# Palm-size racing quadcopter with live camera view

**Who and why**
- For beginners and club pilots who race at home in winter, seeing through the craft's nose camera.
- Our brand sells it online. Most returns in this class are for broken or reversed connections and damaged rotors.

**Product**
- A ducted quadcopter of the 65 mm class, measured diagonally between rotor axes.
- It should look like a cartoon space shuttle in glossy red.
- 20,000 a year.

**Targets**
- Plan size at most 100 x 100 mm, loose leads not counted; height at most 55 mm.
- Flying mass at most 35 g.
- Up to 5 minutes of gentle flight per charge.
- Full throttle lifts at least 1.5 times the weight on a half-spent battery.
- Horizon centred in the picture when the craft leans 10° forward.

**Must fit**
- Our spare battery: one 3.7 V, 250 mAh lithium-polymer cell, 11.5 mm wide, 48 mm long and 6 to 7 mm thick.
- 31 mm propellers, the size this class races with.
- Control boards with the class's 25.5 mm square fixing pattern.
- 5.8 GHz video goggles, at no more than 25 mW.

**Use and abuse**
- Dry rooms up to 35 °C.
- Survives flying into walls and a 1.5 m fall to a hard floor.
- Survives a 1 m parcel drop with nothing loose, and can't power up in transit.
- The battery can't be connected backwards, and changes without tools.
- Owners can replace a propeller or a motor at home without soldering.

**Maker**
- A contract maker of hobby electronics with toolmaking, plastics moulding and forming, machining, sheet metal, die cutting, printing and board assembly, plus suppliers of motors, cells, cameras, connectors and fasteners.

---

**What the brief turns into**

The 65 mm diagonal puts the rotor axes at x, y = ±23 mm, 46 mm apart. My mass estimate is 29 g, but a tally of the pieces comes nearer 32 g, so I size lift for 32 g, or 8 g a rotor. The 1.5 m fall carries 0.032 x 9.81 x 1.5 = 0.47 J. That fall, not flight, governs the structure.

**1. Four direct-drive brushed motors**

Brushless motors would last longer, but each needs a three-phase bridge of six transistors: 24 on a board that must fit between four ducts. A brushed motor needs one transistor, a diode and an overcurrent cut-off. I choose coreless 6 x 15 mm motors with a 0.8 mm shaft and no gears.

- Hover: 27,000 rpm and 0.45 mN m a rotor, by estimate. At 0.53 mN m/A that is about 0.9 A. The voltage needed is 27,000/18,000 + 0.9 x 0.7 = 2.1 V, or about 60% duty on 3.7 V.
- Full throttle, half-spent cell: 36,000/18,000 + 1.6 x 0.7 = 3.1 V, which is what the sagging cell still gives. Thrust rises to 8 x (36/27)² = 14 g a rotor, a little over 1.7 times the weight in all. Torque is 0.8 mN m, equal to the motor's peak rating. A fresh cell's 2.2 A gives 2.2 x 0.53 = 1.2 mN m, so before release the motor needs a higher peak rating or a throttle limit.
- The steady rating is 0.4 mN m, and hover exceeds it, at the rear with 0.45 x 1.1 = 0.5 mN m. I leave the cans open to the air, but the miss stands until a motor is found that is rated for this load over five minutes at 35 °C.

**2. Ducts, struts and motor holders in one piece**

A flat plate with four separate rings would put a joint between each motor and its duct. The rotor tips run only about 0.6 mm from the wall, so every joint would eat into that gap. One moulding fixes motor and duct together.

Each duct has a 32 mm bore, a 0.85 mm wall and a bell-mouth lip of 37.2 mm. Three struts, 2.6 mm deep, carry the holder. If one strut took all the thrust, 0.14 N x 16 mm from the motor's axis to the duct, over a section modulus of 1.1 mm³, gives about 2 MPa. The material is polypropylene, which flexes in a crash instead of cracking. It glues badly, so nothing is glued to the frame.

The motor pushes in from above. Two lands 5.88 mm apart grip the 6 mm can and spring the collar oval. Below the collar the holder is an open stirrup, 4 mm wide at the ground, which lets air reach the can and serves as a foot.

**3. The cell goes underneath, between the ducts**

On top of the board, the cell would lie under the canopy, whose two screws would have to come out for each battery change. The brief wants that done without tools. Underneath, the 11.5 mm cell passes between duct walls 12.3 mm apart at the foot.

It slides in from behind over a flared lip, under a bridge that leaves 7.3 mm of height, and stops against the front web. A sponge wedge under the board holds it: a 6.5 mm cell squeezes the 5.5 mm sponge by 1.6 mm, or 29%. At 80 kPa on the 8 x 7.5 mm flat that is about 5 N. That is too little in a fall, so a catch must be added. About 14 mm of cell stands out behind the cage to grip.

**4. A soft-mounted board in the gaps**

The 25.5 mm pattern, turned by 45°, puts four posts on the centre lines, 18 mm out, where there is room between the ducts. The board's edges are scalloped to a 19.3 mm radius round each rotor axis, 0.7 mm outside the lips. Silicone grommets, squeezed from 4.4 to 4.0 mm, separate the gyro from rotor vibration at 27,000/60 = 450 Hz.

**5. A camera held without glue**

Glue would be quick, but a cracked lens would then cost the owner the whole canopy. I clamp the camera between two mouldings. Two ribs under the canopy's crown set its 10° upward tilt and its depth. A cradle below carries a 1.5 mm sponge, squeezed to 1 mm, that presses it against the ribs. The cradle's fork stands behind the 10 mm bezel and takes a knock on the lens. The video aerial still needs a dab of glue in the canopy, which has to be cut to change the camera.

**6. A shuttle that keeps out of the air**

Nose, wings and spine follow the cross-shaped gap between the ducts, and the skirt stays more than 1 mm outside the rotor discs. The tail fin houses the tip of the video aerial. A thermoformed shell would be lighter, but it couldn't carry the ribs, dowels and screw bosses inside. I mould it in red ABS, which takes a gloss, with a 1 mm wall.

**7. Connections that resist mistakes and snags**

- The plug on the craft's battery lead has a 0.9 mm wide rib, and the cell's plug has a slot for it on one side only. It is the only switch, so an unplugged craft is dead in the parcel. Its contacts, for 1 mm pins, are rated at 9 A, but a fresh cell at full throttle gives 4 x 2.2 + 0.45 = 9.3 A, so a stronger plug must be found. A 2 A plug would be overloaded even in hover, at 2.6 A. Spare cells need the matching plug, which the buyer has yet to agree to.
- Each motor ends in a two-pin plug under the board. Its leads turn through a notch in the foot and are pinched by a clip under the inner strut, so a snag at the foot pulls on the clip before it reaches the plug.
- The battery lead is soldered to the board and pinched in a fork under the rear left duct.
- The camera lead has a loop that lets the canopy lift 25 mm while plugged in.

**8. Propellers that come off**

Four blades put more area into the fixed 31 mm disc than two, so the rotor can turn slower. The hub presses onto the shaft until the shaft bottoms, 0.7 mm above the can. A puller's fork fits in that gap and bears on the can, so the motor stays put.

**Making, at 20,000 a year**

- Frame: polypropylene, in a two-plate mould without slides. The shut-off faces of the motor holders' windows lean by 3°.
- Canopy: ABS, with a polished cavity and one slide for the nose and lens opening.
- Cradle: ABS, two-plate mould.
- Propellers: nylon, one mould for each hand, two of each a craft.
- Flight board: four layers, 0.8 mm FR4, parts on both sides.
- Bought: motors, camera with 25 mW transmitter, aerial, cell, connectors, grommets, sponge and four 1.4 mm tapping screws.

**Assembly**

1. Press the four motors into the frame, plugs first through the collars.
2. Fit sockets, sponge and grommets to the board. Lower it onto the posts, press its lead into the fork and drive the front and rear screws.
3. Plug in the motors from below.
4. With the canopy on its back, slide the camera along the ribs, glue the aerial in its notch and press the cradle, with its sponge, onto the dowels.
5. Plug in the camera, lower the head onto the side posts and drive its two screws.
6. Press on the propellers and slide in the cell.

For service, a propeller needs only the puller, which isn't among the parts yet and must be added. A motor unplugs and pulls out upward.

**Check against the brief**

- 65 mm diagonal: met, 65.05 mm.
- Plan size: met, 83.2 mm wide and 87.3 mm from front lips to fin, of 100 mm each way.
- Height: met, about 48 of 55 mm.
- Mass: not shown. The estimate of 29 to 32 g is too close to the 35 g limit, so a complete craft must be weighed.
- Five minutes: to be tested. 0.25 Ah / 2.6 A = 5.8 minutes of hover to an empty cell; racing is shorter.
- Lift of 1.5 times the weight: about 1.7 by estimate, or 4 x 14/(32 x 1.1) = 1.6 with the front rotors slowed to stay level, to be tested.
- Horizon at 10° of lean: met, the camera looks up by 10°.
- Cell size (11.5 x 7 mm at most, in a bay of 11.9 x 7.3 mm), propellers (31 mm), board pattern (18 x √2 = 25.5 mm) and video band (5.8 GHz): met. The cell's plug is open.
- Video power: rated at the 25 mW limit itself, so the supplier must confirm that no unit exceeds it.
- Reversed battery: to be tested by force. Upside down, the 0.9 mm high rib takes up the 0.3 mm of play and is stopped by an overlap of 0.6 mm. A 0.5 mm rib would leave only 0.2 mm.
- Power in transit (shipped unplugged), tool-free battery change, repair without soldering (once the puller is added): met.
- Wall hits, 1.5 m fall, parcel drop: to be tested. A duct pushed in by about 0.6 mm touches the blades; if they break, its lip must be stiffened. Only friction keeps the cell from sliding backwards: even 5 N would take 0.007 x 9.81 x 1.5/5 m, about 20 mm, to stop it, so the cage needs a catch that opens by hand.
- Rooms at 35 °C: missed until a motor rated for hover is found; board temperature also needs measuring in the rotors' wash.

**Overloaded motor plugs and jammed rotors**

Two more needs are missed: the model still has 1 A motor sockets, and it lacks the motors' overcurrent cut-offs.

- At full throttle, even on a half-spent cell, the motor sockets carry 1.6 A against 1 A. Before release, they must be rated for a fresh cell, by estimate 2.2 A at each motor. A plug has to be found for this that still passes through the collar, 5.88 mm across, and fits beside the cage.
- A jammed rotor can draw 3.7/0.7 = 5.3 A through a 5 A transistor and heat its motor with 20 W, and the firmware cuts it off only when the gyro reports a crash. Each motor needs its own overcurrent cut-off before release, slow enough to let a starting motor draw as much for a moment. Its circuit and delay have to be worked out, and its level must lie between the 2.2 A of full throttle and the 2.1/0.7 = 3.0 A of a rotor that jams in hover.

**Weak spots**

- The centre of mass lies an estimated 2.2 mm behind centre, so the rear motors work about 2.2/23 = 10% above the average, which their rating must cover.
- Brushes wear out, after some ten hours by estimate, and then the whole motor is changed.

design.py (build123d, millimetres) builds the pieces and their assembly, and ends with product, the parts list, where each made piece names the folder of its shop programs. Its other words: bodies: what moves as one, the first standing still; joins: how the copies of a body hold; joints: a tree, each at 0 in the pose drawn; holds_by: the pair that keeps a setting, or hand, or load; cables: drawn only; order: each copy with the way it comes from, and how far; show: about six seconds of the product at work; comes_out: pulls right out; slack: loose by nature, but captive; yearly: how many are made in a year; spec: the ratings, loads, sizes and flows of such a product; drives: what moves each axis; tools: tool points with their payload; balances: it walks, flies, swims or balances. Part 1 of 2:

FILE: design.py
"""Shuttle: a 65 mm ducted camera quadcopter. The nose points to -y, the craft's left side to +x."""
import functools
import math

from build123d import *


# ---------------------------------------------------------------- layout
ARM = 23  # motor axes from the centre, each way
CORNERS = [(-1, 1), (-1, -1), (1, 1), (1, -1)]  # rotors 1 to 4: rear right, front right, rear left, front left
BLADE_ANGLES = [14, 11, -26, 8]
POST_RADIUS = 18  # the 25.5 mm square of whoop flight boards, turned 45 degrees
POSTS = [(0, -POST_RADIUS), (0, POST_RADIUS), (-POST_RADIUS, 0), (POST_RADIUS, 0)]
DRAFT, SHUT_OFF = 1, 3  # of moulded walls, and of faces along which steel shuts on steel

# ---------------------------------------------------------------- frame
FRAME_WALL = 0.85
DUCT_BORE, DUCT_BOTTOM, DUCT_THROAT, DUCT_TOP = 32, 14.2, 18.4, 21.7
LIP_RADIUS, LIP_EDGE = 18.6, 0.5
LIP_UNDERSIDE = DUCT_TOP - LIP_EDGE
PADS, PAD_WIDTH, PAD_FROM, PAD_TO, PAD_RISE = 3, 2.2, 16.4, 17.5, 0.2  # ejector pads on each lip
STRUT_ANGLES = (0, 90, 225)
STRUT_WIDTH, STRUT_TOP, HOLDER_TOP = 1.1, 16.8, 17.1
HOLDER_D, COLLAR_BOTTOM = 8, 11
HOLDER_FOOT, HOLDER_DRAFT, HOLDER_LEAD_IN = 6.1, 0.55, 0.7
HOLDER_BORE, HOLDER_LAND, HOLDER_GRIP = 5.88, 2.5, 2.8  # two straight lands above the windows grip a 6 mm coreless motor, and the collar springs oval
STIRRUP_WIDTH, FOOT_RADIUS, FOOT_FLOOR = 4, 2.5, 1
MOTOR_SEAT, LEDGE_GAP = 2.3, 4.2  # the motor stands on two ledges, clear of its leads
LEAD_EXIT, LEAD_NOTCH, LEAD_BEND = 0.9, 1.5, 1.8  # the leads leave the cap off centre and turn through a notch in the foot
MOTOR_WIRE_D, POWER_WIRE_D, CLIP_PINCH = 0.6, 1.3, 0.2  # 28 and 24 AWG; each clip is so much narrower than its leads
CLIP_AT, CLIP_LENGTH, CLIP_DEPTH = 5.8, 1.6, 1.5  # on each inner strut, for the motor's pair side by side
CLAMP_AT, CLAMP_ANGLE, CLAMP_LENGTH, CLAMP_DEPTH = 15.2, 210, 3, 2.8  # under the rear left duct, for the battery lead's pair one above the other
WEB, WEB_TOP, GUSSET_RADIUS = 1.05, 18.4, 19.6  # webs between the ducts
SEAT_D, SEAT_BOTTOM, POST_D, POST_TOP = 4.4, 16.9, 2.8, 22.4
POST_SPIGOT = 0.5  # the side posts stand so much higher, and locate the camera's cradle
POST_TOPS = [POST_TOP + (POST_SPIGOT if x else 0) for x, y in POSTS]
PILOT_D, PILOT_FLOOR = 1.15, 17.7  # for 1.4 mm tapping screws
BRIDGE_WIDTH, BRIDGE_SPREAD, BRIDGE_RAMP = 6.4, 3, (2, 0.9)  # the rear post stands on a plate between two webs, whose ramp leads the battery under it
STOP_Y, STOP_WIDTH, STOP_BOTTOM = -19.5, 9, 13.2  # the front web stops the battery
CAGE_WALL, CAGE_WIDTH, CAGE_LENGTH, CAGE_FLOOR, CAGE_SILL = 1, 11.9, 24.4, 9.6, 14.2  # for cells 6 to 7 thick
MOUTH_WIDTH, MOUTH_RAMP = 8, (2.8, 1.5)  # a lip flares down from the cage's rear strap: run and drop
HANGER_Y, CAGE_NOTCH = 12, 20.6
STRAP_WIDTH, STRAP_PITCH = 4, 10.2

# ---------------------------------------------------------------- propeller
PROP_D, PROP_Z, BLADES = 31, 18, 4  # a puller's fork passes between hub and motor
HUB_D, HUB_SHOULDER, HUB_HEIGHT, HUB_WALL, HUB_FLAT = 7, 4.4, 6.8, 0.7, 0.7
DIMPLE_D, DIMPLE_DEPTH = 0.9, 0.2  # in the hub's crown
HUB_BOSS_D, PROP_BORE, PROP_BORE_RELIEF = 2.4, 0.75, 0.9  # three crush flats, 0.05 tight on the 0.8 mm shaft
BLADE_EDGE, BLADE_NOSE, BLADE_TAIL = 0.22, 0.6, 1.2  # thickness of the edges, and the lengths over which nose and tail run out to them
BLADE_CREST = 0.4  # share of the chord at which the camber is greatest
BLADE_ROWS = [  # radius; leading edge y, z; trailing edge y, z; camber; thickness
    (2.0, 1.8, 4.1, -1.5, 0.3, 0.3, 0.7),
    (4.2, 3.1, 4.3, -1.7, 0.3, 0.5, 0.65),
    (6.5, 3.6, 4.2, -1.8, 0.4, 0.5, 0.6),
    (9.5, 3.3, 3.6, -1.8, 0.7, 0.4, 0.55),
    (12.5, 2.6, 2.9, -1.7, 1.0, 0.25, 0.5),
    (15.8, 1.7, 2.2, -1.6, 1.2, 0.15, 0.5),
]

# ---------------------------------------------------------------- canopy
CANOPY_WALL, SKIRT_Z, BEAD, BEAD_HEIGHT = 1, 22, 0.3, 0.6
STATIONS = [  # from the nose round the left side to the spine: skirt x, y; deck x, y, z; z and bearing of the head's foot
    (0, -25.2, 0, -23.2, 27.3, 29.8, 0),
    (2.0, -24.8, 1.0, -22.9, 27.3, 29.8, 7),
    (3.8, -22.3, 2.3, -21.2, 27.8, 29.7, 14),
    (5.0, -18.8, 3.8, -18.2, 28.2, 29.5, 22),
    (6.4, -15.5, 5.6, -15.0, 27.8, 29.1, 31),
    (8.4, -12.2, 7.8, -11.8, 27.1, 28.5, 44),
    (11.0, -9.1, 10.2, -8.0, 27.1, 28.4, 61),
    (14.8, -7.1, 14.0, -5.1, 27.3, 28.1, 73),
    (19.5, -6.1, 19.0, -3.9, 26.9, 27.9, 79),
    (23.8, -5.6, 22.6, -3.4, 26.4, 27.9, 83),
    (25.7, -5.4, 24.1, -3.2, 26.2, 27.9, 85),
    (26.7, -3.7, 24.8, -2.2, 26.2, 27.9, 87),
    (28.1, -0.3, 25.7, -0.6, 26.1, 27.9, 90),
    (29.3, 3.0, 26.4, 0.8, 26.0, 27.9, 93),
    (29.6, 5.3, 26.2, 1.4, 26.0, 27.9, 95),
    (26.8, 5.3, 25.0, 1.7, 26.1, 27.9, 97),
    (23.5, 4.4, 22.5, 2.0, 26.3, 27.9, 100),
    (18.5, 5.4, 18.0, 3.2, 27.0, 27.9, 105),
    (14.4, 7.6, 13.4, 5.8, 27.3, 27.9, 114),
    (11.0, 10.6, 9.8, 9.1, 27.1, 27.8, 128),
    (7.8, 13.8, 6.1, 12.7, 26.6, 27.5, 147),
    (5.4, 17.8, 3.0, 17.0, 26.0, 27.1, 162),
    (4.3, 22.0, 1.7, 21.6, 25.9, 26.9, 170),
    (4.0, 26.0, 1.5, 25.5, 26.0, 26.8, 174),
    (3.5, 29.4, 1.3, 27.8, 26.1, 26.8, 176),
    (1.7, 30.6, 0.6, 28.6, 26.1, 26.8, 178),
    (0, 30.6, 0, 28.6, 26.1, 26.8, 180),
]
WINGLET_RISE, WINGLET_WIDTH = {11: 0.2, 12: 0.9, 13: 1.5, 14: 1.6, 15: 1.2}, 3.4  # the wing's tip turns up at these stations
HEAD_FOOT = (-15.8, 13.6, 10.3)  # front y, back y, half width
HEAD_ROWS = [  # z, front y, back y, half width
    (32.0, -15.5, 13.0, 10.1),
    (36.0, -15.2, 11.3, 9.9),
    (40.8, -14.6, 7.6, 9.3),
    (45.4, -12.6, 2.0, 7.1),
    (47.7, -8.7, -2.4, 3.0),
    (47.8, -5.9, -5.3, 0.3),
]
HEAD_SLANTS = (0, 5, 10, 25, 50, 78, 90)  # how far the skin leans in at the foot and at each row
HEAD_FULLNESS = 2.15
FIN_PROFILE = [(28.6, 27.3), (39.9, 33.3), (44.6, 30.6), (45.4, SKIRT_Z)]  # y, z
FIN_WIDTH, FIN_LEAN, FIN_EDGE, FIN_CORNER = 5.4, 3, 0.9, 1.8
FIN_RIBS, FIN_RIB_D = ((31.2, 25.4), (35.4, 28.4)), 1.3  # y and top of the two rudder lines
SPINE_RIBS, SPINE_RIB_D, SPINE_RIB_TOP, SPINE_RIB_INSET = ((4.2, 22.2), (3.8, 26.6)), 1.9, 25.2, 0.9  # x, y of the ribs that run out in the spine's flanks
NIB_D, NIB_Y, NIB_TOP = 1.1, -24.9, 24.2  # on the tip of the nose
AERIAL_HOLE_Y, AERIAL_HOLE_D = 42, 1.8
WELL_D, WELL_FLOOR, WELL_TAPER, SCREW_CLEARANCE = 4.0, 24.6, 4, 1.8
DOWEL_X, DOWEL_D, DOWEL_PRESS = 10.6, 1.6, 0.04  # two pins under the wing roots press into the cradle
CAMERA_RIB_PITCH, CAMERA_RIB = 7, 0.9  # two ribs under the crown set the camera's tilt, roll and depth
LENS_Y, LENS_Z, CAMERA_TILT = -15.8, 35.1, 10
COWL_D, COWL_SETBACK, COWL_FLARE, LENS_PLAY = 12.2, 0.6, 12, 0.6
COWL_ROOT_D, COWL_LENGTH = 15.7, 5  # the cowl sweeps out into the head's cheeks
LENS_OPENING_DEPTH, LENS_DROP = 5.5, 0.35  # the opening is so much higher than wide, and lower than the bezel's face, since the lens looks up

# ---------------------------------------------------------------- camera and its cradle
BEZEL_D, BEZEL_LENGTH, GLASS_D, GLASS_DEPTH = 10, 3.6, 6.6, 1
LENS_THREAD, LENS_LENGTH = 7, 9  # M7 x 0.5 lens
MOUNT_SIDE, MOUNT_FROM, MOUNT_TO = 9, 6, 11
CAMERA_PCB, TRANSMITTER_PCB, PCB, PCB_GAP = (13, 12), (12, 11), 0.8, 2
TRANSMITTER_BACK = MOUNT_TO + 2 * PCB + PCB_GAP
DIPOLE_ARM = 12.9  # sleeve and tip are each a quarter wave at 5.8 GHz
DIPOLE_D, DIPOLE_Y, DIPOLE_Z = 2.2, 22, 23.3  # the sleeve lies in the spine, in a notch of the fin's front wall
DIPOLE_TIP_D, DIPOLE_BEND = 0.8, 5.6  # the tip curves up into the fin's hole
CRADLE_WALL, CRADLE_DECK, CRADLE_EYE_D, CRADLE_EYE_TOP = 1.1, 24, 5, 23.7
CRADLE_STEP, CRADLE_FRONT, CRADLE_BACK, CRADLE_HALF = (12, 14), -12.5, 2.5, 4.8
SEAT_FROM, SEAT_TO, CHEEK_HEIGHT, CAMERA_PLAY = 6.4, 10.4, 2, 0.1  # along the camera
SADDLE_THICK = 1.3  # a fork round the lens's barrel, behind the bezel, takes a knock on the lens
CAMERA_PAD_WIDTH, CAMERA_PAD, CAMERA_PAD_GAP = 8, 1.5, 1  # sponge on the seat holds the camera up against the canopy's ribs

# ---------------------------------------------------------------- motor: a 615 coreless can, inside
MOTOR_D, MOTOR_LENGTH, CAN_WALL = 6, 15, 0.25
SHAFT_D, SHAFT_FREE = 0.8, 5
CRIMP = (0.8, 0.7)  # width and height of the two notches that key the cap in the can
PROP_BORE_DEPTH = MOTOR_SEAT + MOTOR_LENGTH + SHAFT_FREE - PROP_Z  # the shaft bottoms in the hub, which keeps the hub off the can
SLEEVE_D, SLEEVE_FOOT, BUSH_D, BUSH_LENGTH = 2, 4.2, 1.6, 1.4
MAGNET_D, MAGNET_LENGTH = 4.3, 9
COIL_D, COIL_BORE, COIL_FOOT, COIL_LENGTH = 5.25, 4.55, 3, 11
COMMUTATOR_D, COMMUTATOR_FOOT, COMMUTATOR_DISC, CAP_HEIGHT = 1.5, 1.2, 0.7, 0.9
BRUSH, BRUSH_Z = (3, 0.1, 0.7), 1.7

# ---------------------------------------------------------------- board, plugs and battery
BOARD_THICK, BOARD_SCALLOP, BOARD_REACH = 0.8, 19.3, 19.3
GROMMET_D, GROMMET_WAIST, GROMMET_HEIGHT = 5, 3.8, 4.4  # squeezed to the post's 4 mm
GROMMET_Z = (WEB_TOP + POST_TOP - GROMMET_HEIGHT) / 2
BOARD_Z = (WEB_TOP + POST_TOP - BOARD_THICK) / 2
SOCKET, SOCKET_POCKET, SOCKET_PITCH = (4.25, 3.2, 4.2), (3.3, 2.2, 3.4), 1.25  # Molex PicoBlade 53047-0210
PLUG_FLANGE, SOCKET_PIN_D, SOCKET_HOLE_D, SOCKET_ROW = (4.2, 2.6, 0.9), 0.3, 0.5, -0.45  # Molex PicoBlade 51021-0200
MOTOR_SOCKET_AT, CAMERA_SOCKET_AT, PLUG_LEAD_IN = (9.2, 5.6), (0, 8.4), 0.3
LEAD_HOLES, LEAD_HOLE_D = ((2.3, 12.8), (-2.3, 12.8)), 1.1  # battery plus and minus
AERIAL_AT, AERIAL_PAD_HOLE_D = (4.6, -13.4), 0.6
SCREW_D, SCREW_HEAD_D, SCREW_HEAD_HEIGHT, COLLAR_D = 1.4, 2.7, 1.15, 4
CANOPY_SCREW_LENGTH, BOARD_SCREW_LENGTH = 6, 4
BATTERY_WIDTH, BATTERY_LENGTH, BATTERY_HEIGHT = 11.5, 48, 6.5
BATTERY_FRONT = STOP_Y + WEB / 2
FOAM_WIDTH, FOAM_LENGTH, FOAM_HEIGHT, FOAM_Y = 8, 13, 5.5, -0.5  # sponge on a bare patch under the board, squeezed 30% by the battery
FOAM_RAMP = (5.5, 3.2)  # run and rise of its rear slope
POWER_PITCH, POWER_SHROUD, POWER_NOSE, POWER_ENGAGED, POWER_PLAY = 2.5, (6.2, 6.9, 4.5), (7.4, 5, 2.6), 3.2, 0.3  # 9 A battery connector with 1 mm pins
POWER_KEY = (0.9, 0.9)  # width and height of the rib under the nose, which the shroud's slot takes one way up only
LEAD_PLUG_AT, LEAD_PLUG_HEADING = Vector(36.5, 39.2, 2.2), 62
BATTERY_PLUG_AT = Vector(-0.8, 55.6, 11)

CAMERA = Location((0, LENS_Y, LENS_Z), (-CAMERA_TILT, 0, 0))  # origin in the bezel's face, +y into the camera
LENS_AXIS = Plane(CAMERA * Location((0, 0, 0), (-90, 0, 0)))
LENS_OPENING = Plane((0, LENS_Y + LENS_OPENING_DEPTH, LENS_Z - LENS_DROP), x_dir=(1, 0, 0), z_dir=(0, -1, 0))  # level, as the mould's slide draws

BASE = (Align.CENTER, Align.CENTER, Align.MIN)
HANGING = (Align.CENTER, Align.CENTER, Align.MAX)


def lean(height, angle=DRAFT):
    return height * math.tan(math.radians(angle))


def corner(sx, sy, z=0):
    """At a motor's axis, with the local 45 degree line pointing away from the centre."""
    return Location((sx * ARM, sy * ARM, z), (0, 0, math.degrees(math.atan2(sy, sx)) - 45))


DUCTS = [corner(*c) for c in CORNERS]
CLAMP = DUCTS[2] * Rot(0, 0, CLAMP_ANGLE) * Pos(CLAMP_AT, 0, 0)  # +x points out of the duct, toward the battery


# ================================================================ frame
def duct_section(rise=0):
    """The duct's wall: a drafted barrel that opens into a bell mouth."""
    foot = DUCT_BORE / 2
    throat = foot + lean(DUCT_THROAT - DUCT_BOTTOM)
    upward = (lean(1), 1)
    with BuildSketch(Plane.XZ.rotated((0, 0, 45)).shift_origin((0, 0, rise)), mode=Mode.PRIVATE) as section:
        with BuildLine():
            Polyline((throat, DUCT_THROAT), (foot, DUCT_BOTTOM), (foot + FRAME_WALL, DUCT_BOTTOM), (throat + FRAME_WALL, DUCT_THROAT))
            TangentArc((throat + FRAME_WALL, DUCT_THROAT), (LIP_RADIUS, LIP_UNDERSIDE), tangent=upward)
            Polyline((LIP_RADIUS, LIP_UNDERSIDE), (LIP_RADIUS - 0.05, DUCT_TOP), (LIP_RADIUS - 0.5, DUCT_TOP))
            TangentArc((throat, DUCT_THROAT), (LIP_RADIUS - 0.5, DUCT_TOP), tangent=upward)
        make_face()
    return section.sketch


@functools.cache
def duct_inside():
    """All that lies inside the middle of a duct's wall."""
    middle = (DUCT_BORE + FRAME_WALL) / 2
    with BuildPart() as room:
        with BuildSketch(Plane.XZ):
            Polygon((0, DUCT_BOTTOM), (middle, DUCT_BOTTOM), (middle + 0.15, DUCT_THROAT + 0.5), (middle + 0.7, DUCT_THROAT + 1.9),
                    (LIP_RADIUS - 0.5, LIP_UNDERSIDE + 0.1), (LIP_RADIUS - 0.5, POST_TOP), (0, POST_TOP), align=None)
        revolve(axis=Axis.Z)
    return room.part


@functools.cache
def basin():
    """The room between the four ducts above the webs, where the board lies."""
    with BuildPart() as room:
        with BuildSketch(Plane.XY.offset(WEB_TOP)):
            Rectangle(2 * ARM - 2, 2 * ARM - 2)
        extrude(amount=LIP_UNDERSIDE - WEB_TOP, taper=-10)
        with Locations(*[corner(*c, WEB_TOP) for c in CORNERS]):
            Cone(GUSSET_RADIUS, LIP_RADIUS, LIP_UNDERSIDE - WEB_TOP, align=BASE, mode=Mode.SUBTRACT)
    return room.part


@functools.cache
def motor_room():
    """The holder's bore with its two lands, their ramps and the lead-in, and the room between the ledges."""
    mouth = HOLDER_FOOT / 2 + lean(HOLDER_TOP - MOTOR_SEAT, HOLDER_DRAFT)
    with BuildPart() as room:
        with Locations((0, 0, MOTOR_SEAT)):
            Cone(HOLDER_FOOT / 2, mouth, HOLDER_TOP - MOTOR_SEAT, align=BASE)
        with Locations((0, 0, COLLAR_BOTTOM)):
            Box(HOLDER_D, HOLDER_LAND, HOLDER_TOP, rotation=(0, 0, 45), align=BASE, mode=Mode.SUBTRACT)
            Cylinder(HOLDER_BORE / 2, HOLDER_GRIP, align=BASE)
        with Locations((0, 0, HOLDER_TOP)):
            Cone(HOLDER_BORE / 2, mouth - 0.05, HOLDER_TOP - COLLAR_BOTTOM - HOLDER_GRIP, align=HANGING)
            Cone(MOTOR_D / 2, mouth + 0.1, HOLDER_LEAD_IN, align=HANGING)
        with BuildSketch(Plane.YZ.rotated((0, 0, 45))):
            with Locations((0, MOTOR_SEAT)):
                Trapezoid(LEDGE_GAP, MOTOR_SEAT - FOOT_FLOOR, 60, rotation=180, align=(Align.CENTER, Align.MIN))
        extrude(amount=MOTOR_D / 2, both=True)
    return room.part


@functools.cache
def holder_windows():
    """What is open on both sides of the stirrup, below the collar."""
    with BuildPart() as windows:
        with BuildSketch(Plane.XZ.rotated((0, 0, 45))):
            half = STIRRUP_WIDTH / 2
            Polygon((half, 0), (HOLDER_D, 0), (HOLDER_D, COLLAR_BOTTOM), (half + lean(COLLAR_BOTTOM, SHUT_OFF), COLLAR_BOTTOM), align=None)
            mirror(about=Plane.YZ)
        extrude(amount=HOLDER_D, both=True)
    return windows.part


def lead_clip(leads, depth, length):
    """A fork along x, open downward under the ducts' foot, that pinches leads of this width."""
    gap = leads - CLIP_PINCH
    with BuildPart(mode=Mode.PRIVATE) as clip:
        with BuildSketch(Plane.YZ):
            half, bottom = gap / 2 + FRAME_WALL, DUCT_BOTTOM - depth
            Polygon((0, DUCT_BOTTOM), (gap / 2, DUCT_BOTTOM), (gap / 2, bottom + 0.2), (gap / 2 + 0.15, bottom), (half, bottom), (half + lean(depth), DUCT_BOTTOM),
                    (half, DUCT_BOTTOM + FRAME_WALL), (0, DUCT_BOTTOM + FRAME_WALL), align=None)
            mirror(about=Plane.YZ)
        extrude(amount=length / 2, both=True)
    return clip.part


@functools.cache
def ejector_pads():
    with BuildPart() as pads:
        revolve(duct_section(PAD_RISE), Axis.Z)
        with BuildSketch():
            with PolarLocations((PAD_FROM + PAD_TO) / 2, PADS):
                Rectangle(PAD_TO - PAD_FROM, PAD_WIDTH)
        extrude(amount=POST_TOP, mode=Mode.INTERSECT)
    return pads.part


@functools.cache
def duct():
    """One duct with its three struts, lead clip and motor holder; the holder's stirrup is the craft's foot."""
    waist = HOLDER_D / 2
    with BuildPart() as part:
        with BuildSketch(Plane.XZ) as holder:
            Polygon((0, 0), (waist - lean(DUCT_BOTTOM, 0.6), 0), (waist, DUCT_BOTTOM), (waist - lean(HOLDER_TOP - DUCT_BOTTOM), HOLDER_TOP), (0, HOLDER_TOP), align=None)
            fillet(holder.vertices().group_by(Axis.Y)[0].sort_by(Axis.X)[-1], FOOT_RADIUS)
        revolve(axis=Axis.Z)
        add(holder_windows(), mode=Mode.SUBTRACT)
        with PolarLocations(LEAD_EXIT - MOTOR_WIRE_D, 1, STRUT_ANGLES[2]):
            Box(waist, LEAD_NOTCH, FOOT_FLOOR, align=(Align.MIN, Align.CENTER, Align.MIN), mode=Mode.SUBTRACT)
        revolve(duct_section(), Axis.Z)
        for angle in STRUT_ANGLES:
            with BuildSketch(Plane.YZ.rotated((0, 0, angle)).offset(waist - 0.5)):
                with Locations((0, DUCT_BOTTOM)):
                    Trapezoid(STRUT_WIDTH, STRUT_TOP - DUCT_BOTTOM, 88, align=(Align.CENTER, Align.MIN))
            extrude(amount=DUCT_BORE / 2 + 0.8 - waist)
        with PolarLocations(CLIP_AT, 1, STRUT_ANGLES[2]):
            add(lead_clip(2 * MOTOR_WIRE_D, CLIP_DEPTH, CLIP_LENGTH))
        add(motor_room(), mode=Mode.SUBTRACT)
    return part.part


def web(length, bottom):
    """An upright web along x that thickens toward the lips."""
    with BuildPart(mode=Mode.PRIVATE) as part:
        with BuildSketch(Plane.YZ):
            foot, top = WEB / 2 - lean(WEB_TOP - bottom, 0.6), WEB / 2 + lean(LIP_UNDERSIDE - WEB_TOP, 0.6)
            Polygon((-foot, bottom), (foot, bottom), (top, LIP_UNDERSIDE), (-top, LIP_UNDERSIDE), align=None)
        extrude(amount=length / 2, both=True)
    return part.part


def cage_section(grow, bottom, top):
    """Across the battery cage, grow outside its inner faces."""
    foot, head = (CAGE_WIDTH / 2 + grow + lean(z - CAGE_FLOOR) for z in (bottom, top))
    with BuildSketch(Plane.XZ, mode=Mode.PRIVATE) as section:
        Polygon((-foot, bottom), (foot, bottom), (head, top), (-head, top), align=None)
    return section.sketch


@functools.cache
def cage_room():
    """The battery's bay, and the notches in its walls that clear the motor plugs."""
    with BuildPart() as room:
        extrude(cage_section(0, CAGE_FLOOR, POST_TOP), amount=HANGER_Y + WEB, both=True)
        with BuildSketch(Plane.YZ):
            with Locations((0, WEB_TOP)):
                Trapezoid(CAGE_NOTCH, WEB_TOP - CAGE_SILL, 80, rotation=180, align=(Align.CENTER, Align.MIN))
        extrude(amount=CAGE_WIDTH / 2 + 2, both=True)
    return room.part


@functools.cache
def make_frame():
    span = 2 * ARM - DUCT_BORE
    with BuildPart() as webs:
        with Locations(Location((0, STOP_Y)), *[Location((*p, 0), (0, 0, 90)) for p in POSTS[2:]]):
            add(web(span + 4, DUCT_BOTTOM))
        with Locations((0, STOP_Y)):
            add(web(STOP_WIDTH, STOP_BOTTOM))
        with Locations(POSTS[1]), GridLocations(0, BRIDGE_SPREAD, 1, 2):
            add(web(span + 4, SEAT_BOTTOM))
        with BuildPart(mode=Mode.PRIVATE) as hangers:
            with GridLocations(0, 2 * HANGER_Y, 1, 2):
                add(web(span + 10, DUCT_BOTTOM))
            extrude(cage_section(0, CAGE_FLOOR, POST_TOP), amount=ARM, both=True, mode=Mode.SUBTRACT)
        add(hangers.part)
        add(basin(), mode=Mode.SUBTRACT)
        with Locations(*DUCTS):
            add(duct_inside(), mode=Mode.SUBTRACT)
    with BuildPart() as cage:
        extrude(cage_section(CAGE_WALL, CAGE_FLOOR - CAGE_WALL, WEB_TOP), amount=CAGE_LENGTH / 2, both=True)
        add(cage_room(), mode=Mode.SUBTRACT)
        with Locations((0, 0, CAGE_FLOOR)), GridLocations(0, STRAP_PITCH, 1, 2):
            Box(CAGE_WIDTH - 2, STRAP_PITCH - STRAP_WIDTH, CAGE_WALL, align=HANGING, mode=Mode.SUBTRACT)
        with BuildSketch(Plane.YZ):
            (run, drop), end = MOUTH_RAMP, CAGE_LENGTH / 2
            Polygon((end, CAGE_FLOOR), (end, CAGE_FLOOR - CAGE_WALL), (end + run, CAGE_FLOOR - CAGE_WALL - drop), (end + run, CAGE_FLOOR - drop), align=None)
        extrude(amount=MOUTH_WIDTH / 2, both=True)
    with BuildPart() as frame:
        with Locations(*DUCTS):
            add(duct())
        with Locations(*[Location((sx * ARM, sy * ARM, 0), (0, 0, 90 - 90 * sx)) for sx, sy in CORNERS]):
            add(ejector_pads())
        add(webs.part)
        add(cage.part)
        with BuildSketch(Plane.YZ):
            (run, rise), front, back = BRIDGE_RAMP, POST_RADIUS - BRIDGE_SPREAD / 2, POST_RADIUS + (BRIDGE_SPREAD + WEB) / 2
            Polygon((front, SEAT_BOTTOM), (back, SEAT_BOTTOM), (back + run - 0.1, SEAT_BOTTOM + rise), (back + run - 0.1, WEB_TOP), (front, WEB_TOP), align=None)
        extrude(amount=BRIDGE_WIDTH / 2, both=True)
        with Locations(CLAMP):
            add(lead_clip(POWER_WIRE_D, CLAMP_DEPTH, CLAMP_LENGTH))
        with Locations(*[(x, y, SEAT_BOTTOM) for x, y in (POSTS[0], *POSTS[2:])]):
            Cone(SEAT_D / 2 - 0.1, SEAT_D / 2, WEB_TOP - SEAT_BOTTOM, align=BASE)
        for (x, y), top in zip(POSTS, POST_TOPS):
            with Locations((x, y, top)):
                Cone(POST_D / 2 + lean(top - WEB_TOP), POST_D / 2, top - WEB_TOP, align=HANGING)
                Cone(PILOT_D / 2 - lean(top - PILOT_FLOOR), PILOT_D / 2, top - PILOT_FLOOR, align=HANGING, mode=Mode.SUBTRACT)
                Cone(PILOT_D / 2 - 0.1, PILOT_D / 2 + 0.2, 0.3, align=HANGING, mode=Mode.SUBTRACT)
    return frame.part


# ================================================================ propellers
def camber_line(lead_y, lead_z, trail_y, trail_z, camber):
    """A blade's leading edge, crest and trailing edge."""
    lead, trail = Vector(lead_y, lead_z), Vector(trail_y, trail_z)
    return lead, lead + (trail - lead) * BLADE_CREST + Vector(0, camber), trail


def blade_section(x, lead_y, lead_z, trail_y, trail_z, camber, thick):
    """A thin cambered aerofoil with a rounded nose and a fine tail."""
    line = Edge.make_spline(camber_line(lead_y, lead_z, trail_y, trail_z, camber))
    stations = [(0, BLADE_EDGE), (BLADE_NOSE / line.length, thick), (BLADE_CREST, thick), (1 - BLADE_TAIL / line.length, thick), (1, BLADE_EDGE)]
    back, face = ([line @ t + Vector(0, side * wall / 2 / abs((line % t).X)) for t, wall in stations] for side in (1, -1))
    with BuildSketch(Plane.YZ.offset(x), mode=Mode.PRIVATE) as section:
        with BuildLine():
            for nose, *middle, tail in (back, face):
                flank = Spline(*middle)
                TangentArc(middle[0], nose, tangent=-(flank % 0))
                TangentArc(middle[-1], tail, tangent=flank % 1)
            Line(back[0], face[0])
            Line(back[-1], face[-1])
        make_face()
    return section.sketch


@functools.cache
def hub_room():
    """The cored underside of the hub and the shaft's blind bore."""
    inside, boss, roof = HUB_D / 2 - HUB_WALL, HUB_BOSS_D / 2, HUB_HEIGHT - HUB_WALL - 0.3
    with BuildPart() as room:
        with BuildSketch(Plane.XZ):
            with BuildLine():
                Polyline((boss + lean(roof), roof), (boss, 0), (inside, 0), (inside - lean(HUB_SHOULDER), HUB_SHOULDER))
                TangentArc((inside - lean(HUB_SHOULDER), HUB_SHOULDER), (boss + lean(roof), roof), tangent=(-lean(1), 1))
            make_face()
            Polygon((0, 0), (PROP_BORE / 2 + 0.3, 0), (PROP_BORE / 2 - 0.05, 0.4), (0, 0.4), align=None)
        revolve(axis=Axis.Z)
        with BuildSketch():
            Circle(PROP_BORE_RELIEF / 2)
            RegularPolygon(PROP_BORE / 2, 3, major_radius=False, mode=Mode.INTERSECT)
        extrude(amount=PROP_BORE_DEPTH)
    return room.part


@functools.cache
def make_propeller_ccw():
    with BuildPart() as blade:
        loft([blade_section(*row) for row in BLADE_ROWS])
        Cylinder(PROP_D / 2, HUB_HEIGHT, align=BASE, mode=Mode.INTERSECT)
    with BuildPart() as propeller:
        with BuildSketch(Plane.XZ):
            with BuildLine():
                shoulder = (HUB_D / 2 - lean(HUB_SHOULDER, 0.6), HUB_SHOULDER)
                Polyline((HUB_FLAT, HUB_HEIGHT), (0, HUB_HEIGHT), (0, 0), (HUB_D / 2, 0), shoulder)
                Spline(shoulder, (HUB_FLAT, HUB_HEIGHT), tangents=((-lean(1), 1), (-1, 0.1)))
            make_face()
        revolve(axis=Axis.Z)
        with PolarLocations(0, BLADES):
            add(blade.part)
        add(hub_room(), mode=Mode.SUBTRACT)
        with Locations((0, 0, HUB_HEIGHT)):
            Cone(DIMPLE_D / 2 - DIMPLE_DEPTH, DIMPLE_D / 2, DIMPLE_DEPTH, align=HANGING, mode=Mode.SUBTRACT)
    return propeller.part


def make_propeller_cw():
    with BuildPart() as propeller:
        add(make_propeller_ccw())
        mirror(about=Plane.XZ, mode=Mode.REPLACE)
    return propeller.part


# ================================================================ canopy
def rounded(a, b, c, t):
    """A point of the parabola that rounds the corner b between the middles of its two sides."""
    return [(1 - t) ** 2 * (p + q) / 2 + 2 * t * (1 - t) * q + t * t * (q + r) / 2 for p, q, r in zip(a, b, c)]


def on_head(z, front, back, half_width, bearing):
    s, c = math.sin(math.radians(bearing)), math.cos(math.radians(bearing))
    full = (abs(s) ** HEAD_FULLNESS + abs(c) ** HEAD_FULLNESS) ** (-1 / HEAD_FULLNESS)
    return Vector(half_width * s * full, (front + back) / 2 - (back - front) / 2 * c * full, z)


def meridian(station, tangent, wall):
    """The canopy's line from the skirt over the deck to the crown, wall inside the skin."""
    x, y, deck_x, deck_y, deck_z, foot_z, bearing, rise = station
    ledge, inward = Vector(deck_x - x, deck_y - y).length, Vector(deck_x - x, deck_y - y).normalized()
    side = lambda inset, z: Vector(x, y, z) + inward * (inset + wall / max(abs(inward.cross(tangent).Z), 0.75))
    head = []
    for (z, front, back, half_width), slant in zip([(foot_z, *HEAD_FOOT), *HEAD_ROWS], HEAD_SLANTS):
        thin, drop = wall * math.cos(math.radians(slant)), wall * math.sin(math.radians(slant))
        head.append(on_head(z - drop, front + thin, back - thin, half_width - thin, bearing))
    head[0] = on_head(foot_z - wall * 1.15, HEAD_FOOT[0] + wall, HEAD_FOOT[1] - wall, HEAD_FOOT[2] - wall, bearing)
    top, bead = deck_z - wall, 0 if wall else -BEAD
    deck = side(ledge - wall * min(0.6, max(0, ledge - 2) / 2), top)
    approach = head[0] + (deck - head[0]) * min(0.45, 2.8 / (head[0] - deck).length)
    approach.Z = (approach.Z + head[0].Z) / 2
    cheek = max(0.15, 1.9 - ledge)  # where the deck is narrow, the cheek runs straight down to the skirt
    shoulder = min(0.4 * ledge, 0.9)
    inboard, lift = (approach - deck) * min(0.6, WINGLET_WIDTH / (approach - deck).length), Vector(0, 0, rise)
    net = [side(bead, SKIRT_Z), side(bead + 0.04, SKIRT_Z + BEAD_HEIGHT), side(0.1, SKIRT_Z + BEAD_HEIGHT + 0.3),
           side(0.6 * shoulder, top - cheek - 1.2), side(shoulder, top - cheek) + lift * 0.6, deck + lift, deck + inboard, approach, *head]
    net = [net[0] * 2 - net[1], *net[1:-1], net[-1] * 2 - net[-2]]
    corners = list(zip(net, net[1:], net[2:]))
    return [*(Vector(rounded(*c, k / 3)) for c in corners for k in range(3)), Vector(rounded(*corners[-1], 1))]


def hull(wall):
    """Nose, wings, spine and head as one loft."""
    flipped = lambda s: (-s[0], s[1], -s[2], s[3], s[4], s[5], -s[6] if s[6] < 90 else 360 - s[6], s[7])
    stations = [(*station, WINGLET_RISE.get(k, 0)) for k, station in enumerate(STATIONS)]
    table = [flipped(stations[1]), *stations, flipped(stations[-2])]
    spots = [(c, t) for c in zip(table, table[1:], table[2:]) for t in (0, 0.5)][1:]
    tangent = lambda c, t: (Vector(rounded(*c, t + 0.1)[:2]) - Vector(rounded(*c, t - 0.1)[:2])).normalized()
    rings = []
    for left in zip(*(meridian(rounded(*c, t), tangent(c, t), wall) for c, t in spots)):
        points = [*left[::-1], *(Vector(-p.X, p.Y, p.Z) for p in left[1:-1])]
        rings.append(Wire([Edge.make_spline(points, periodic=True, parameters=list(range(len(points) + 1)))]))
    return Solid.make_loft(rings)


def fin(wall):
    with BuildPart(mode=Mode.PRIVATE) as part:
        with BuildSketch(Plane.YZ) as side:
            Polygon((FIN_PROFILE[0][0], SKIRT_Z - 2), *FIN_PROFILE, (FIN_PROFILE[-1][0] + 0.2, SKIRT_Z - 2), align=None)
            fillet(side.vertices().sort_by(Axis.Y)[-2:], FIN_CORNER)
            if wall:
                offset(amount=-wall)
        extrude(amount=FIN_WIDTH, both=True)
        with BuildSketch(Plane.XZ):
            with Locations((0, SKIRT_Z)):
                Trapezoid(FIN_WIDTH - 2 * wall, 12, 90 - FIN_LEAN, align=(Align.CENTER, Align.MIN))
        extrude(amount=2 * ARM + 2, both=True, mode=Mode.INTERSECT)
        flanks = part.faces().filter_by(lambda f: abs(f.normal_at().X) > 0.9)
        fillet(flanks.edges().filter_by(lambda e: e.center().Z > SKIRT_Z + 0.1 and e.center().Y > FIN_PROFILE[0][0] + 2), FIN_EDGE - wall * 0.7)
    return part.part


@functools.cache
def canopy_skin():
    with BuildPart() as skin:
        add(hull(0))
        add(fin(0))
        with BuildSketch(Plane.XY.offset(SKIRT_Z)):
            with Locations((0, FIN_PROFILE[-1][0] + BEAD)):
                RectangleRounded(FIN_WIDTH + 2 * BEAD, FIN_PROFILE[-1][0] - FIN_PROFILE[0][0], FIN_EDGE + BEAD, align=(Align.CENTER, Align.MAX))
        extrude(amount=BEAD_HEIGHT, taper=10)
        for y, top in FIN_RIBS:
            with Locations((0, y, SKIRT_Z)), GridLocations(FIN_WIDTH - FIN_RIB_D + 0.4, 0, 2, 1):
                Cone(FIN_RIB_D / 2, FIN_RIB_D / 2 - lean(top - SKIRT_Z, FIN_LEAN + 0.5), top - SKIRT_Z, align=BASE)
        for x, y in SPINE_RIBS:
            for side in (-1, 1):
                with BuildSketch(Plane((side * x, y, SKIRT_Z))):
                    Circle(SPINE_RIB_D / 2)
                with BuildSketch(Plane((side * (x - SPINE_RIB_INSET), y, SPINE_RIB_TOP))):
                    Circle(SPINE_RIB_D / 4)
                loft()
        with Locations((0, NIB_Y, SKIRT_Z)):
            Cone(NIB_D / 2, NIB_D / 5, NIB_TOP - SKIRT_Z, align=BASE)
        with BuildSketch(Plane(CAMERA)):
            rim, root = (COWL_D / 2, COWL_SETBACK), (COWL_ROOT_D / 2, COWL_SETBACK + COWL_LENGTH)
            with BuildLine():
                Polyline(root, (0, root[1]), (0, rim[1]), rim)
                TangentArc(rim, root, tangent=(lean(1, COWL_FLARE), 1))
            make_face()
        revolve(axis=Axis(LENS_AXIS.origin, LENS_AXIS.z_dir))
    return skin.part


def on_camera(along, up):
    """y and z of a point so far behind the bezel's face and so far above the lens's axis."""
    point = (CAMERA * Pos(0, along, up)).position
    return point.Y, point.Z


def camera_rib():
    """Its edge bears on the top of the camera's mount, and its rear corner stops the camera's board."""
    (front, high), (back, low) = (on_camera(along, MOUNT_SIDE / 2) for along in (MOUNT_FROM, MOUNT_TO))
    crown = HEAD_ROWS[-1][0]
    with BuildPart(mode=Mode.PRIVATE) as rib:
        with BuildSketch(Plane.XY.offset(low)):
            with Locations((0, (front + back) / 2)):
                Rectangle(CAMERA_RIB, back - front)
        extrude(amount=crown - low, taper=-0.6)
        split(bisect_by=Plane(CAMERA).offset(MOUNT_SIDE / 2), keep=Keep.TOP)
    return rib.part


@functools.cache
def canopy_room():
    """The canopy's inside, with the aerial's notch, less the wells' bosses, the dowels and the camera's ribs."""
    with BuildPart() as room:
        add(hull(CANOPY_WALL))
        add(fin(CANOPY_WALL))
        with BuildSketch(Plane.XZ.offset(-FIN_PROFILE[0][0])):
            seat = (DIPOLE_D + 0.04) / 2
            with BuildLine():
                Polyline((seat, DIPOLE_Z), (seat + 0.3, SKIRT_Z), (-seat - 0.3, SKIRT_Z), (-seat, DIPOLE_Z))
                ThreePointArc((-seat, DIPOLE_Z), (0, DIPOLE_Z + seat), (seat, DIPOLE_Z))
            make_face()
        extrude(amount=2 * CANOPY_WALL, both=True)
        with Locations(*[(x, y, CRADLE_EYE_TOP) for x, y in POSTS[2:]]):
            Cone(WELL_D / 2 + CANOPY_WALL, WELL_D / 2 + CANOPY_WALL + lean(5, WELL_TAPER), 5, align=BASE, mode=Mode.SUBTRACT)
        with Locations((-DOWEL_X, 0, CRADLE_DECK), (DOWEL_X, 0, CRADLE_DECK)):
            Cylinder(DOWEL_D / 2, 5, align=BASE, mode=Mode.SUBTRACT)
            Cone(DOWEL_D / 2 - 0.3, DOWEL_D / 2, 0.5, align=HANGING, mode=Mode.SUBTRACT)
        with GridLocations(CAMERA_RIB_PITCH, 0, 2, 1):
            add(camera_rib(), mode=Mode.SUBTRACT)
    return room.part


@functools.cache
def canopy_holes():
    """The two screw wells, and the aerial's hole in the fin."""
    with BuildPart() as holes:
        with Locations(*[(x, y, WELL_FLOOR) for x, y in POSTS[2:]]):
            Cone(WELL_D / 2, WELL_D / 2 + lean(4, WELL_TAPER), 4, align=BASE)
            Cylinder(SCREW_CLEARANCE / 2, WELL_FLOOR - CRADLE_EYE_TOP, align=HANGING)
        with Locations((0, AERIAL_HOLE_Y, FIN_PROFILE[1][1])):
            Cone(AERIAL_HOLE_D / 2 - 0.1, AERIAL_HOLE_D / 2, 3.5, align=HANGING)
    return holes.part


@functools.cache
def lens_opening():
    with BuildPart() as opening:
        with BuildSketch(LENS_OPENING):
            SlotCenterToCenter(LENS_DROP, BEZEL_D + LENS_PLAY, rotation=90)
        extrude(amount=LENS_OPENING_DEPTH + 3, taper=-0.6)
    return opening.part


@functools.cache
def make_canopy():
    with BuildPart() as canopy:
        add(canopy_skin())
        add(canopy_room(), mode=Mode.SUBTRACT)
        add(canopy_holes(), mode=Mode.SUBTRACT)
        add(lens_opening(), mode=Mode.SUBTRACT)
    return canopy.part


# ================================================================ camera cradle
def cradle_underside():
    """Across the craft: the cradle lies on the side posts and arches over the board."""
    inner, outer = CRADLE_STEP
    left = [(inner, CRADLE_DECK), (outer, POST_TOP), (POST_RADIUS + CRADLE_EYE_D, POST_TOP)]
    return [(-x, z) for x, z in left[::-1]] + left


def pedestal(wall):
    """The block under the camera, wall inside its skin: its front rises behind the bezel, and its seat leans with the camera."""
    front, top = on_camera(BEZEL_LENGTH + CAMERA_PLAY / 2, 0)
    back, _ = on_camera(SEAT_TO, -MOUNT_SIDE / 2 - CAMERA_PAD_GAP)
    slope = lean(top - CRADLE_DECK)
    with BuildPart(mode=Mode.PRIVATE) as block:
        with BuildSketch(Plane.XY.offset(CRADLE_DECK)) as plan:
            with Locations((0, front - slope + wall)):
                Rectangle(MOUNT_SIDE + 2 * (CRADLE_WALL + slope - wall), back - front + 2 * (slope - wall), align=(Align.CENTER, Align.MIN))
            chamfer(plan.vertices().group_by(Axis.Y)[0], SADDLE_THICK - wall / 2)
        extrude(amount=top - CRADLE_DECK if not wall else 5, taper=DRAFT)
        if wall:
            split(bisect_by=Plane(CAMERA).offset(-MOUNT_SIDE / 2 - CAMERA_PAD_GAP - wall), keep=Keep.BOTTOM)
    return block.part


def camera_bed():
    """What the pedestal leaves free: the fork for the barrel, the seat between two cheeks, and all above the cheeks."""
    front, top = on_camera(BEZEL_LENGTH + CAMERA_PLAY / 2, 0)
    half, seat, cheek = (MOUNT_SIDE + CAMERA_PLAY) / 2, -MOUNT_SIDE / 2 - CAMERA_PAD_GAP, CHEEK_HEIGHT - MOUNT_SIDE / 2
    with BuildPart(mode=Mode.PRIVATE) as bed:
        with BuildSketch(Plane.XZ):
            Polygon((0, seat), (half - 0.3, seat), (half, seat + 0.3), (half + 0.03, cheek - 0.5), (half + 0.3, cheek), (MOUNT_SIDE, cheek), (MOUNT_SIDE, MOUNT_SIDE), (0, MOUNT_SIDE), align=None)
            mirror(about=Plane.YZ)
        extrude(amount=-MOUNT_TO - PCB)
    with BuildPart(mode=Mode.PRIVATE) as fork:
        with BuildSketch(Plane.XZ):
            barrel = (LENS_THREAD + CAMERA_PLAY) / 2
            with BuildLine():
                Polyline((barrel, 0), (barrel + 0.1, 2), (-barrel - 0.1, 2), (-barrel, 0))
                ThreePointArc((-barrel, 0), (0, -barrel), (barrel, 0))
            make_face()
        extrude(amount=-MOUNT_TO)
    with BuildPart(mode=Mode.PRIVATE) as room:
        with Locations(CAMERA):
            add(bed.part)
        split(bisect_by=Plane((0, front + SADDLE_THICK, top), z_dir=(0, 1, lean(1))), keep=Keep.TOP)
        with Locations(CAMERA):
            add(fork.part)
    return room.part


@functools.cache
def post_sockets():
    """Under each eye of the cradle, for the tip of a side post."""
    with BuildPart() as sockets:
        with Locations(*[(x, y, POST_TOP) for x, y in POSTS[2:]]):
            Cone(POST_D / 2 + 0.3, POST_D / 2 + 0.03, POST_SPIGOT, align=BASE)
    return sockets.part


@functools.cache
def make_cradle():
    under, eye = cradle_underside(), CRADLE_EYE_D / 2
    with BuildPart() as cradle:
        with BuildSketch(Plane.XZ):
            over = [(x + math.copysign(0.4, x), max(z + CRADLE_WALL, CRADLE_EYE_TOP)) for x, z in under]
            Polygon(*under, *over[::-1], align=None)
        extrude(amount=ARM, both=True)
        with BuildSketch():
            SlotCenterToCenter(2 * POST_RADIUS, CRADLE_EYE_D)
            left = [(CRADLE_HALF, CRADLE_FRONT), (CRADLE_HALF + 1.5, CRADLE_FRONT + 1.5), (DOWEL_X, -eye), (DOWEL_X, CRADLE_BACK)]
            Polygon(*left, *[(-x, y) for x, y in left[::-1]], align=None)
            with Locations(*POSTS[2:]):
                Circle(SCREW_CLEARANCE / 2, mode=Mode.SUBTRACT)
            with GridLocations(2 * DOWEL_X, 0, 2, 1):
                Circle((DOWEL_D - DOWEL_PRESS) / 2, mode=Mode.SUBTRACT)
        extrude(amount=LENS_Z, mode=Mode.INTERSECT)
        add(pedestal(0))
        add(camera_bed(), mode=Mode.SUBTRACT)
        add(pedestal(CRADLE_WALL), mode=Mode.SUBTRACT)
        add(post_sockets(), mode=Mode.SUBTRACT)
    return cradle.part


# ================================================================ flight board
def socket_place(sx, sy):
    """A motor's socket hangs under the board beside the battery cage, with its key outward."""
    return Location((sx * MOTOR_SOCKET_AT[0], sy * MOTOR_SOCKET_AT[1], BOARD_Z), (0, 0, 90 * sx)) * Rot(180, 0, 0)


SOCKETS = [*(socket_place(*c) for c in CORNERS), Location((*CAMERA_SOCKET_AT, BOARD_Z + BOARD_THICK))]


def socket_pin(place, pin, z=0):
    return (place * Pos((pin - 1.5) * SOCKET_PITCH, SOCKET_ROW, z)).position


@functools.cache
def board_outline():
    with BuildSketch() as outline:
        Rectangle(2 * BOARD_REACH, 2 * BOARD_REACH)
        with GridLocations(2 * ARM, 2 * ARM, 2, 2):
            Circle(BOARD_SCALLOP, mode=Mode.SUBTRACT)
        with Locations(*POSTS):
            Circle(GROMMET_WAIST / 2, mode=Mode.SUBTRACT)
        fillet(outline.vertices(), 0.4)
    return outline.sketch


def make_flight_board():
    with BuildPart() as board:
        with BuildSketch():
            add(board_outline())
            with Locations(*[tuple(socket_pin(place, pin))[:2] for place in SOCKETS for pin in (1, 2)]):
                Circle(SOCKET_HOLE_D / 2, mode=Mode.SUBTRACT)
            with Locations(*LEAD_HOLES):
                Circle(LEAD_HOLE_D / 2, mode=Mode.SUBTRACT)
            with Locations(AERIAL_AT):
                Circle(AERIAL_PAD_HOLE_D / 2, mode=Mode.SUBTRACT)
        extrude(amount=BOARD_THICK)
    return board.part


# ================================================================ bought: fastenings
def ring(outside, bore, foot, height):
    with BuildPart() as part:
        with BuildSketch(Plane.XY.offset(foot)):
            Circle(outside / 2)
            Circle(bore / 2, mode=Mode.SUBTRACT)
        extrude(amount=height)
    return part.part


def make_grommet():
    with BuildPart() as grommet:
        add(ring(GROMMET_D, POST_D, 0, GROMMET_HEIGHT))
        fillet(grommet.edges().filter_by(GeomType.CIRCLE).group_by(SortBy.RADIUS)[-1], 0.5)
        add(ring(GROMMET_D + 1, GROMMET_WAIST, BOARD_Z - GROMMET_Z, BOARD_THICK), mode=Mode.SUBTRACT)
    return grommet.part


def tapping_screw(length, collar=0):
    with BuildPart() as screw:
        Cylinder(SCREW_HEAD_D / 2, SCREW_HEAD_HEIGHT, align=BASE)
        fillet(screw.edges().sort_by(Axis.Z)[-1], 0.5)
        if collar:
            Cylinder(collar / 2, 0.3, align=BASE)
        Cylinder(SCREW_D / 2, length - 1.1, align=HANGING)
        with Locations((0, 0, -length)):
            Cone(0.15, SCREW_D / 2, 1.1, align=BASE)
        with Locations((0, 0, SCREW_HEAD_HEIGHT)), PolarLocations(0, 2, 0, 180):
            Box(1.5, 0.35, 0.6, align=HANGING, mode=Mode.SUBTRACT)
    return screw.part


def make_canopy_screw():
    return tapping_screw(CANOPY_SCREW_LENGTH)


def make_board_screw():
    return tapping_screw(BOARD_SCREW_LENGTH, COLLAR_D)


# ================================================================ bought: the parts of a motor
def make_motor_can():
    with BuildPart() as can:
        Cylinder(MOTOR_D / 2, MOTOR_LENGTH, align=BASE)
        fillet(can.edges().sort_by(Axis.Z)[-1], 0.4)
        Cylinder(MOTOR_D / 2 - CAN_WALL, MOTOR_LENGTH - 0.4, align=BASE, mode=Mode.SUBTRACT)
        add(ring(SLEEVE_D + 2 * CAN_WALL, SLEEVE_D, MOTOR_LENGTH - BUSH_LENGTH, BUSH_LENGTH))
        Cylinder(SLEEVE_D / 2, MOTOR_LENGTH, align=BASE, mode=Mode.SUBTRACT)
        Box(MOTOR_D + 1, *CRIMP, rotation=(0, 0, 45), align=BASE, mode=Mode.SUBTRACT)
    return can.part


def make_motor_sleeve():
    return ring(SLEEVE_D, BUSH_D, SLEEVE_FOOT, MOTOR_LENGTH - SLEEVE_FOOT)


def make_motor_magnet():
    return ring(MAGNET_D, SLEEVE_D, SLEEVE_FOOT, MAGNET_LENGTH)


def make_motor_bush():
    return ring(BUSH_D, SHAFT_D + 0.03, 0, BUSH_LENGTH)

def make_motor_cap():
    with BuildPart() as cap:
        Cylinder(MOTOR_D / 2 - CAN_WALL, CAP_HEIGHT, align=BASE)
        with PolarLocations(0, 2), Locations((BRUSH[0] - 1.4, COMMUTATOR_D / 2 + BRUSH[1], CAP_HEIGHT)):
            Box(0.8, 0.7, BRUSH_Z + BRUSH[2] - CAP_HEIGHT, align=(Align.CENTER, Align.MIN, Align.MIN))
    return cap.part


def make_motor_brush():
    with BuildPart() as brush:
        with Locations((-1, COMMUTATOR_D / 2, BRUSH_Z)):
            Box(*BRUSH, align=Align.MIN)
    return brush.part


def make_motor_shaft():
    with BuildPart() as shaft:
        with Locations((0, 0, CAP_HEIGHT)):
            Cylinder(SHAFT_D / 2, MOTOR_LENGTH + SHAFT_FREE - CAP_HEIGHT, align=BASE)
        chamfer(shaft.edges().filter_by(GeomType.CIRCLE), 0.12)
    return shaft.part


def make_motor_coil():
    return ring(COIL_D, COIL_BORE, COIL_FOOT, COIL_LENGTH)


def make_motor_commutator():
    with BuildPart() as commutator:
        add(ring(COMMUTATOR_D, SHAFT_D, COMMUTATOR_FOOT, COIL_FOOT - COMMUTATOR_FOOT))
        add(ring(COIL_BORE, SHAFT_D, COIL_FOOT, COMMUTATOR_DISC))
    return commutator.part


def make_motor_washer():
    return ring(BUSH_D, SHAFT_D, COIL_FOOT + COMMUTATOR_DISC, SLEEVE_FOOT - COIL_FOOT - COMMUTATOR_DISC - 0.05)


# ================================================================ bought: the parts of the camera, along +z from the bezel's face
def make_camera_lens():
    with BuildPart() as lens:
        with BuildSketch(Plane.XZ):
            rim, glass, barrel = BEZEL_D / 2, GLASS_D / 2, LENS_THREAD / 2
            Polygon((glass, GLASS_DEPTH + 0.8), (glass, GLASS_DEPTH - 0.3), (glass + 0.4, GLASS_DEPTH - 0.4), (rim - 1, 0), (rim - 0.3, 0), (rim, 0.3), (rim, BEZEL_LENGTH - 0.3),
                    (rim - 0.3, BEZEL_LENGTH), (barrel, BEZEL_LENGTH), (barrel, LENS_LENGTH), (1.5, LENS_LENGTH), (1.5, GLASS_DEPTH + 0.8), align=None)
        revolve(axis=Axis.Z)
    return lens.part


def make_camera_glass():
    with BuildPart() as glass:
        with BuildSketch(Plane.XZ):
            with BuildLine():
                Polyline((0, 0.1), (0, GLASS_DEPTH + 0.8), (GLASS_D / 2, GLASS_DEPTH + 0.8), (GLASS_D / 2, GLASS_DEPTH))
                TangentArc((0, 0.1), (GLASS_D / 2, GLASS_DEPTH), tangent=(1, 0))
            make_face()
        revolve(axis=Axis.Z)
    return glass.part


def make_camera_mount():
    with BuildPart() as mount:
        with BuildSketch(Plane.XY.offset(MOUNT_FROM)):
            RectangleRounded(MOUNT_SIDE, MOUNT_SIDE, 0.5)
            Circle(LENS_THREAD / 2, mode=Mode.SUBTRACT)
        extrude(amount=MOUNT_TO - MOUNT_FROM)
    return mount.part


def make_camera_board():
    """With its image sensor in front and its header behind."""
    with BuildPart() as board:
        with BuildSketch(Plane.XY.offset(MOUNT_TO)):
            RectangleRounded(*CAMERA_PCB, 1.5)
        extrude(amount=PCB)
        with Locations((0, 0, MOUNT_TO)):
            Box(5.2, 4.2, 0.8, align=HANGING)
        with Locations((0, 0, MOUNT_TO + PCB)), GridLocations(TRANSMITTER_PCB[0] - 2, 0, 2, 1):
            Box(1.3, 5, PCB_GAP, align=BASE)
    return board.part


def make_transmitter_board():
    """With its radio chip and channel button behind."""
    with BuildPart() as board:
        with BuildSketch(Plane.XY.offset(TRANSMITTER_BACK - PCB)):
            RectangleRounded(*TRANSMITTER_PCB, 2)
        extrude(amount=PCB)
        with Locations((1.5, -1, TRANSMITTER_BACK)):
            Box(6, 6, 0.9, align=BASE)
        with Locations((-3.7, -1, TRANSMITTER_BACK)):
            Box(2, 3, 1.2, align=BASE)
    return board.part


def make_video_aerial():
    """A half-wave sleeve dipole along +y; its tip is the cable's bare core."""
    with BuildPart() as aerial:
        with BuildSketch(Plane.XZ):
            Circle(DIPOLE_D / 2)
        extrude(amount=-DIPOLE_ARM)
        with BuildLine(Plane.YZ):
            upright = AERIAL_HOLE_Y - DIPOLE_Y
            level = upright - DIPOLE_BEND - DIPOLE_ARM
            Line((DIPOLE_ARM, 0), (DIPOLE_ARM + level, 0))
            TangentArc((DIPOLE_ARM + level, 0), (upright, DIPOLE_BEND), tangent=(1, 0))
            Line((upright, DIPOLE_BEND), (upright, DIPOLE_BEND + DIPOLE_ARM - level - DIPOLE_BEND * math.pi / 2))
        with BuildSketch(Plane.XZ.offset(-DIPOLE_ARM)):
            Circle(DIPOLE_TIP_D / 2)
        sweep()
    return aerial.part


def make_camera_pad():
    """It sticks on the cradle's seat."""
    with BuildPart() as pad:
        Box(CAMERA_PAD_WIDTH, SEAT_TO - SEAT_FROM, CAMERA_PAD, align=BASE)
    return pad.part


# ================================================================ bought: plugs and battery
def make_socket():
    with BuildPart() as socket:
        Box(*SOCKET, align=BASE)
        with Locations((0, 0, SOCKET[2])):
            Box(*SOCKET_POCKET, align=HANGING, mode=Mode.SUBTRACT)
            with Locations((0, SOCKET[1] / 2, 0)):
                Box(1, 1.2, SOCKET_POCKET[2] - 0.8, align=HANGING, mode=Mode.SUBTRACT)  # key slot
        with Locations((0, SOCKET_ROW, -BOARD_THICK - 0.6)), GridLocations(SOCKET_PITCH, 0, 2, 1):
            Cylinder(SOCKET_PIN_D / 2, SOCKET[2] + 0.4, align=BASE)
    return socket.part


def make_plug():
    with BuildPart() as plug:
        with Locations((0, 0, SOCKET[2])):
            Box(*PLUG_FLANGE, align=BASE)
            Box(*SOCKET_POCKET, align=HANGING)
            chamfer(plug.faces().sort_by(Axis.Z)[0].edges(), PLUG_LEAD_IN)
            with Locations((0, SOCKET_POCKET[1] / 2, 0)):
                Box(0.8, 0.8, SOCKET_POCKET[2] - 1, align=HANGING)  # key
        with Locations((0, SOCKET_ROW)), GridLocations(SOCKET_PITCH, 0, 2, 1):
            Cylinder(SOCKET_PIN_D / 2, SOCKET[2] - 0.6, align=BASE, mode=Mode.SUBTRACT)
    return plug.part


def make_battery():
    with BuildPart() as battery:
        with BuildSketch(Plane.XZ):
            RectangleRounded(BATTERY_WIDTH, BATTERY_HEIGHT, 1.4, align=(Align.CENTER, Align.MIN))
        extrude(amount=-BATTERY_LENGTH)
        chamfer(battery.faces().filter_by(Plane.XZ).edges(), 0.6)
    return battery.part


def make_battery_pad():
    """Its back sticks under the board; its rear slope leads the battery onto its flat face."""
    (run, rise), end = FOAM_RAMP, FOAM_LENGTH / 2
    with BuildPart() as pad:
        with BuildSketch(Plane.YZ):
            Polygon((-end, 0), (-end, -FOAM_HEIGHT), (end - run, -FOAM_HEIGHT), (end, rise - FOAM_HEIGHT), (end, 0), align=None)
        extrude(amount=FOAM_WIDTH / 2, both=True)
    return pad.part


def make_lead_plug():
    """Its nose points along +x; the origin is the middle of the length that engages."""
    length, width, height = POWER_NOSE
    tip = POWER_ENGAGED / 2
    with BuildPart() as plug:
        with Locations((tip, 0, 0)):
            Box(*POWER_NOSE, align=(Align.MAX, Align.CENTER, Align.CENTER))
        chamfer(plug.faces().sort_by(Axis.X)[-1].edges(), 0.3)
        with Locations((tip - length, 0, 0)):
            Box(1.2, width + 1, height + 1, align=(Align.MIN, Align.CENTER, Align.CENTER))
        with Locations((tip - length, 0, -height / 2)):
            Box(length - 0.3, *POWER_KEY, align=(Align.MIN, Align.CENTER, Align.MAX))
        with GridLocations(0, POWER_PITCH, 1, 2):
            with Locations((tip, 0, 0)):
                Box(POWER_ENGAGED, 1.4, 1.4, align=(Align.MAX, Align.CENTER, Align.CENTER), mode=Mode.SUBTRACT)
            with Locations((-tip, 0, height / 2)):
                Box(2, 0.8, 0.4, align=HANGING, mode=Mode.SUBTRACT)  # latch windows
    return plug.part
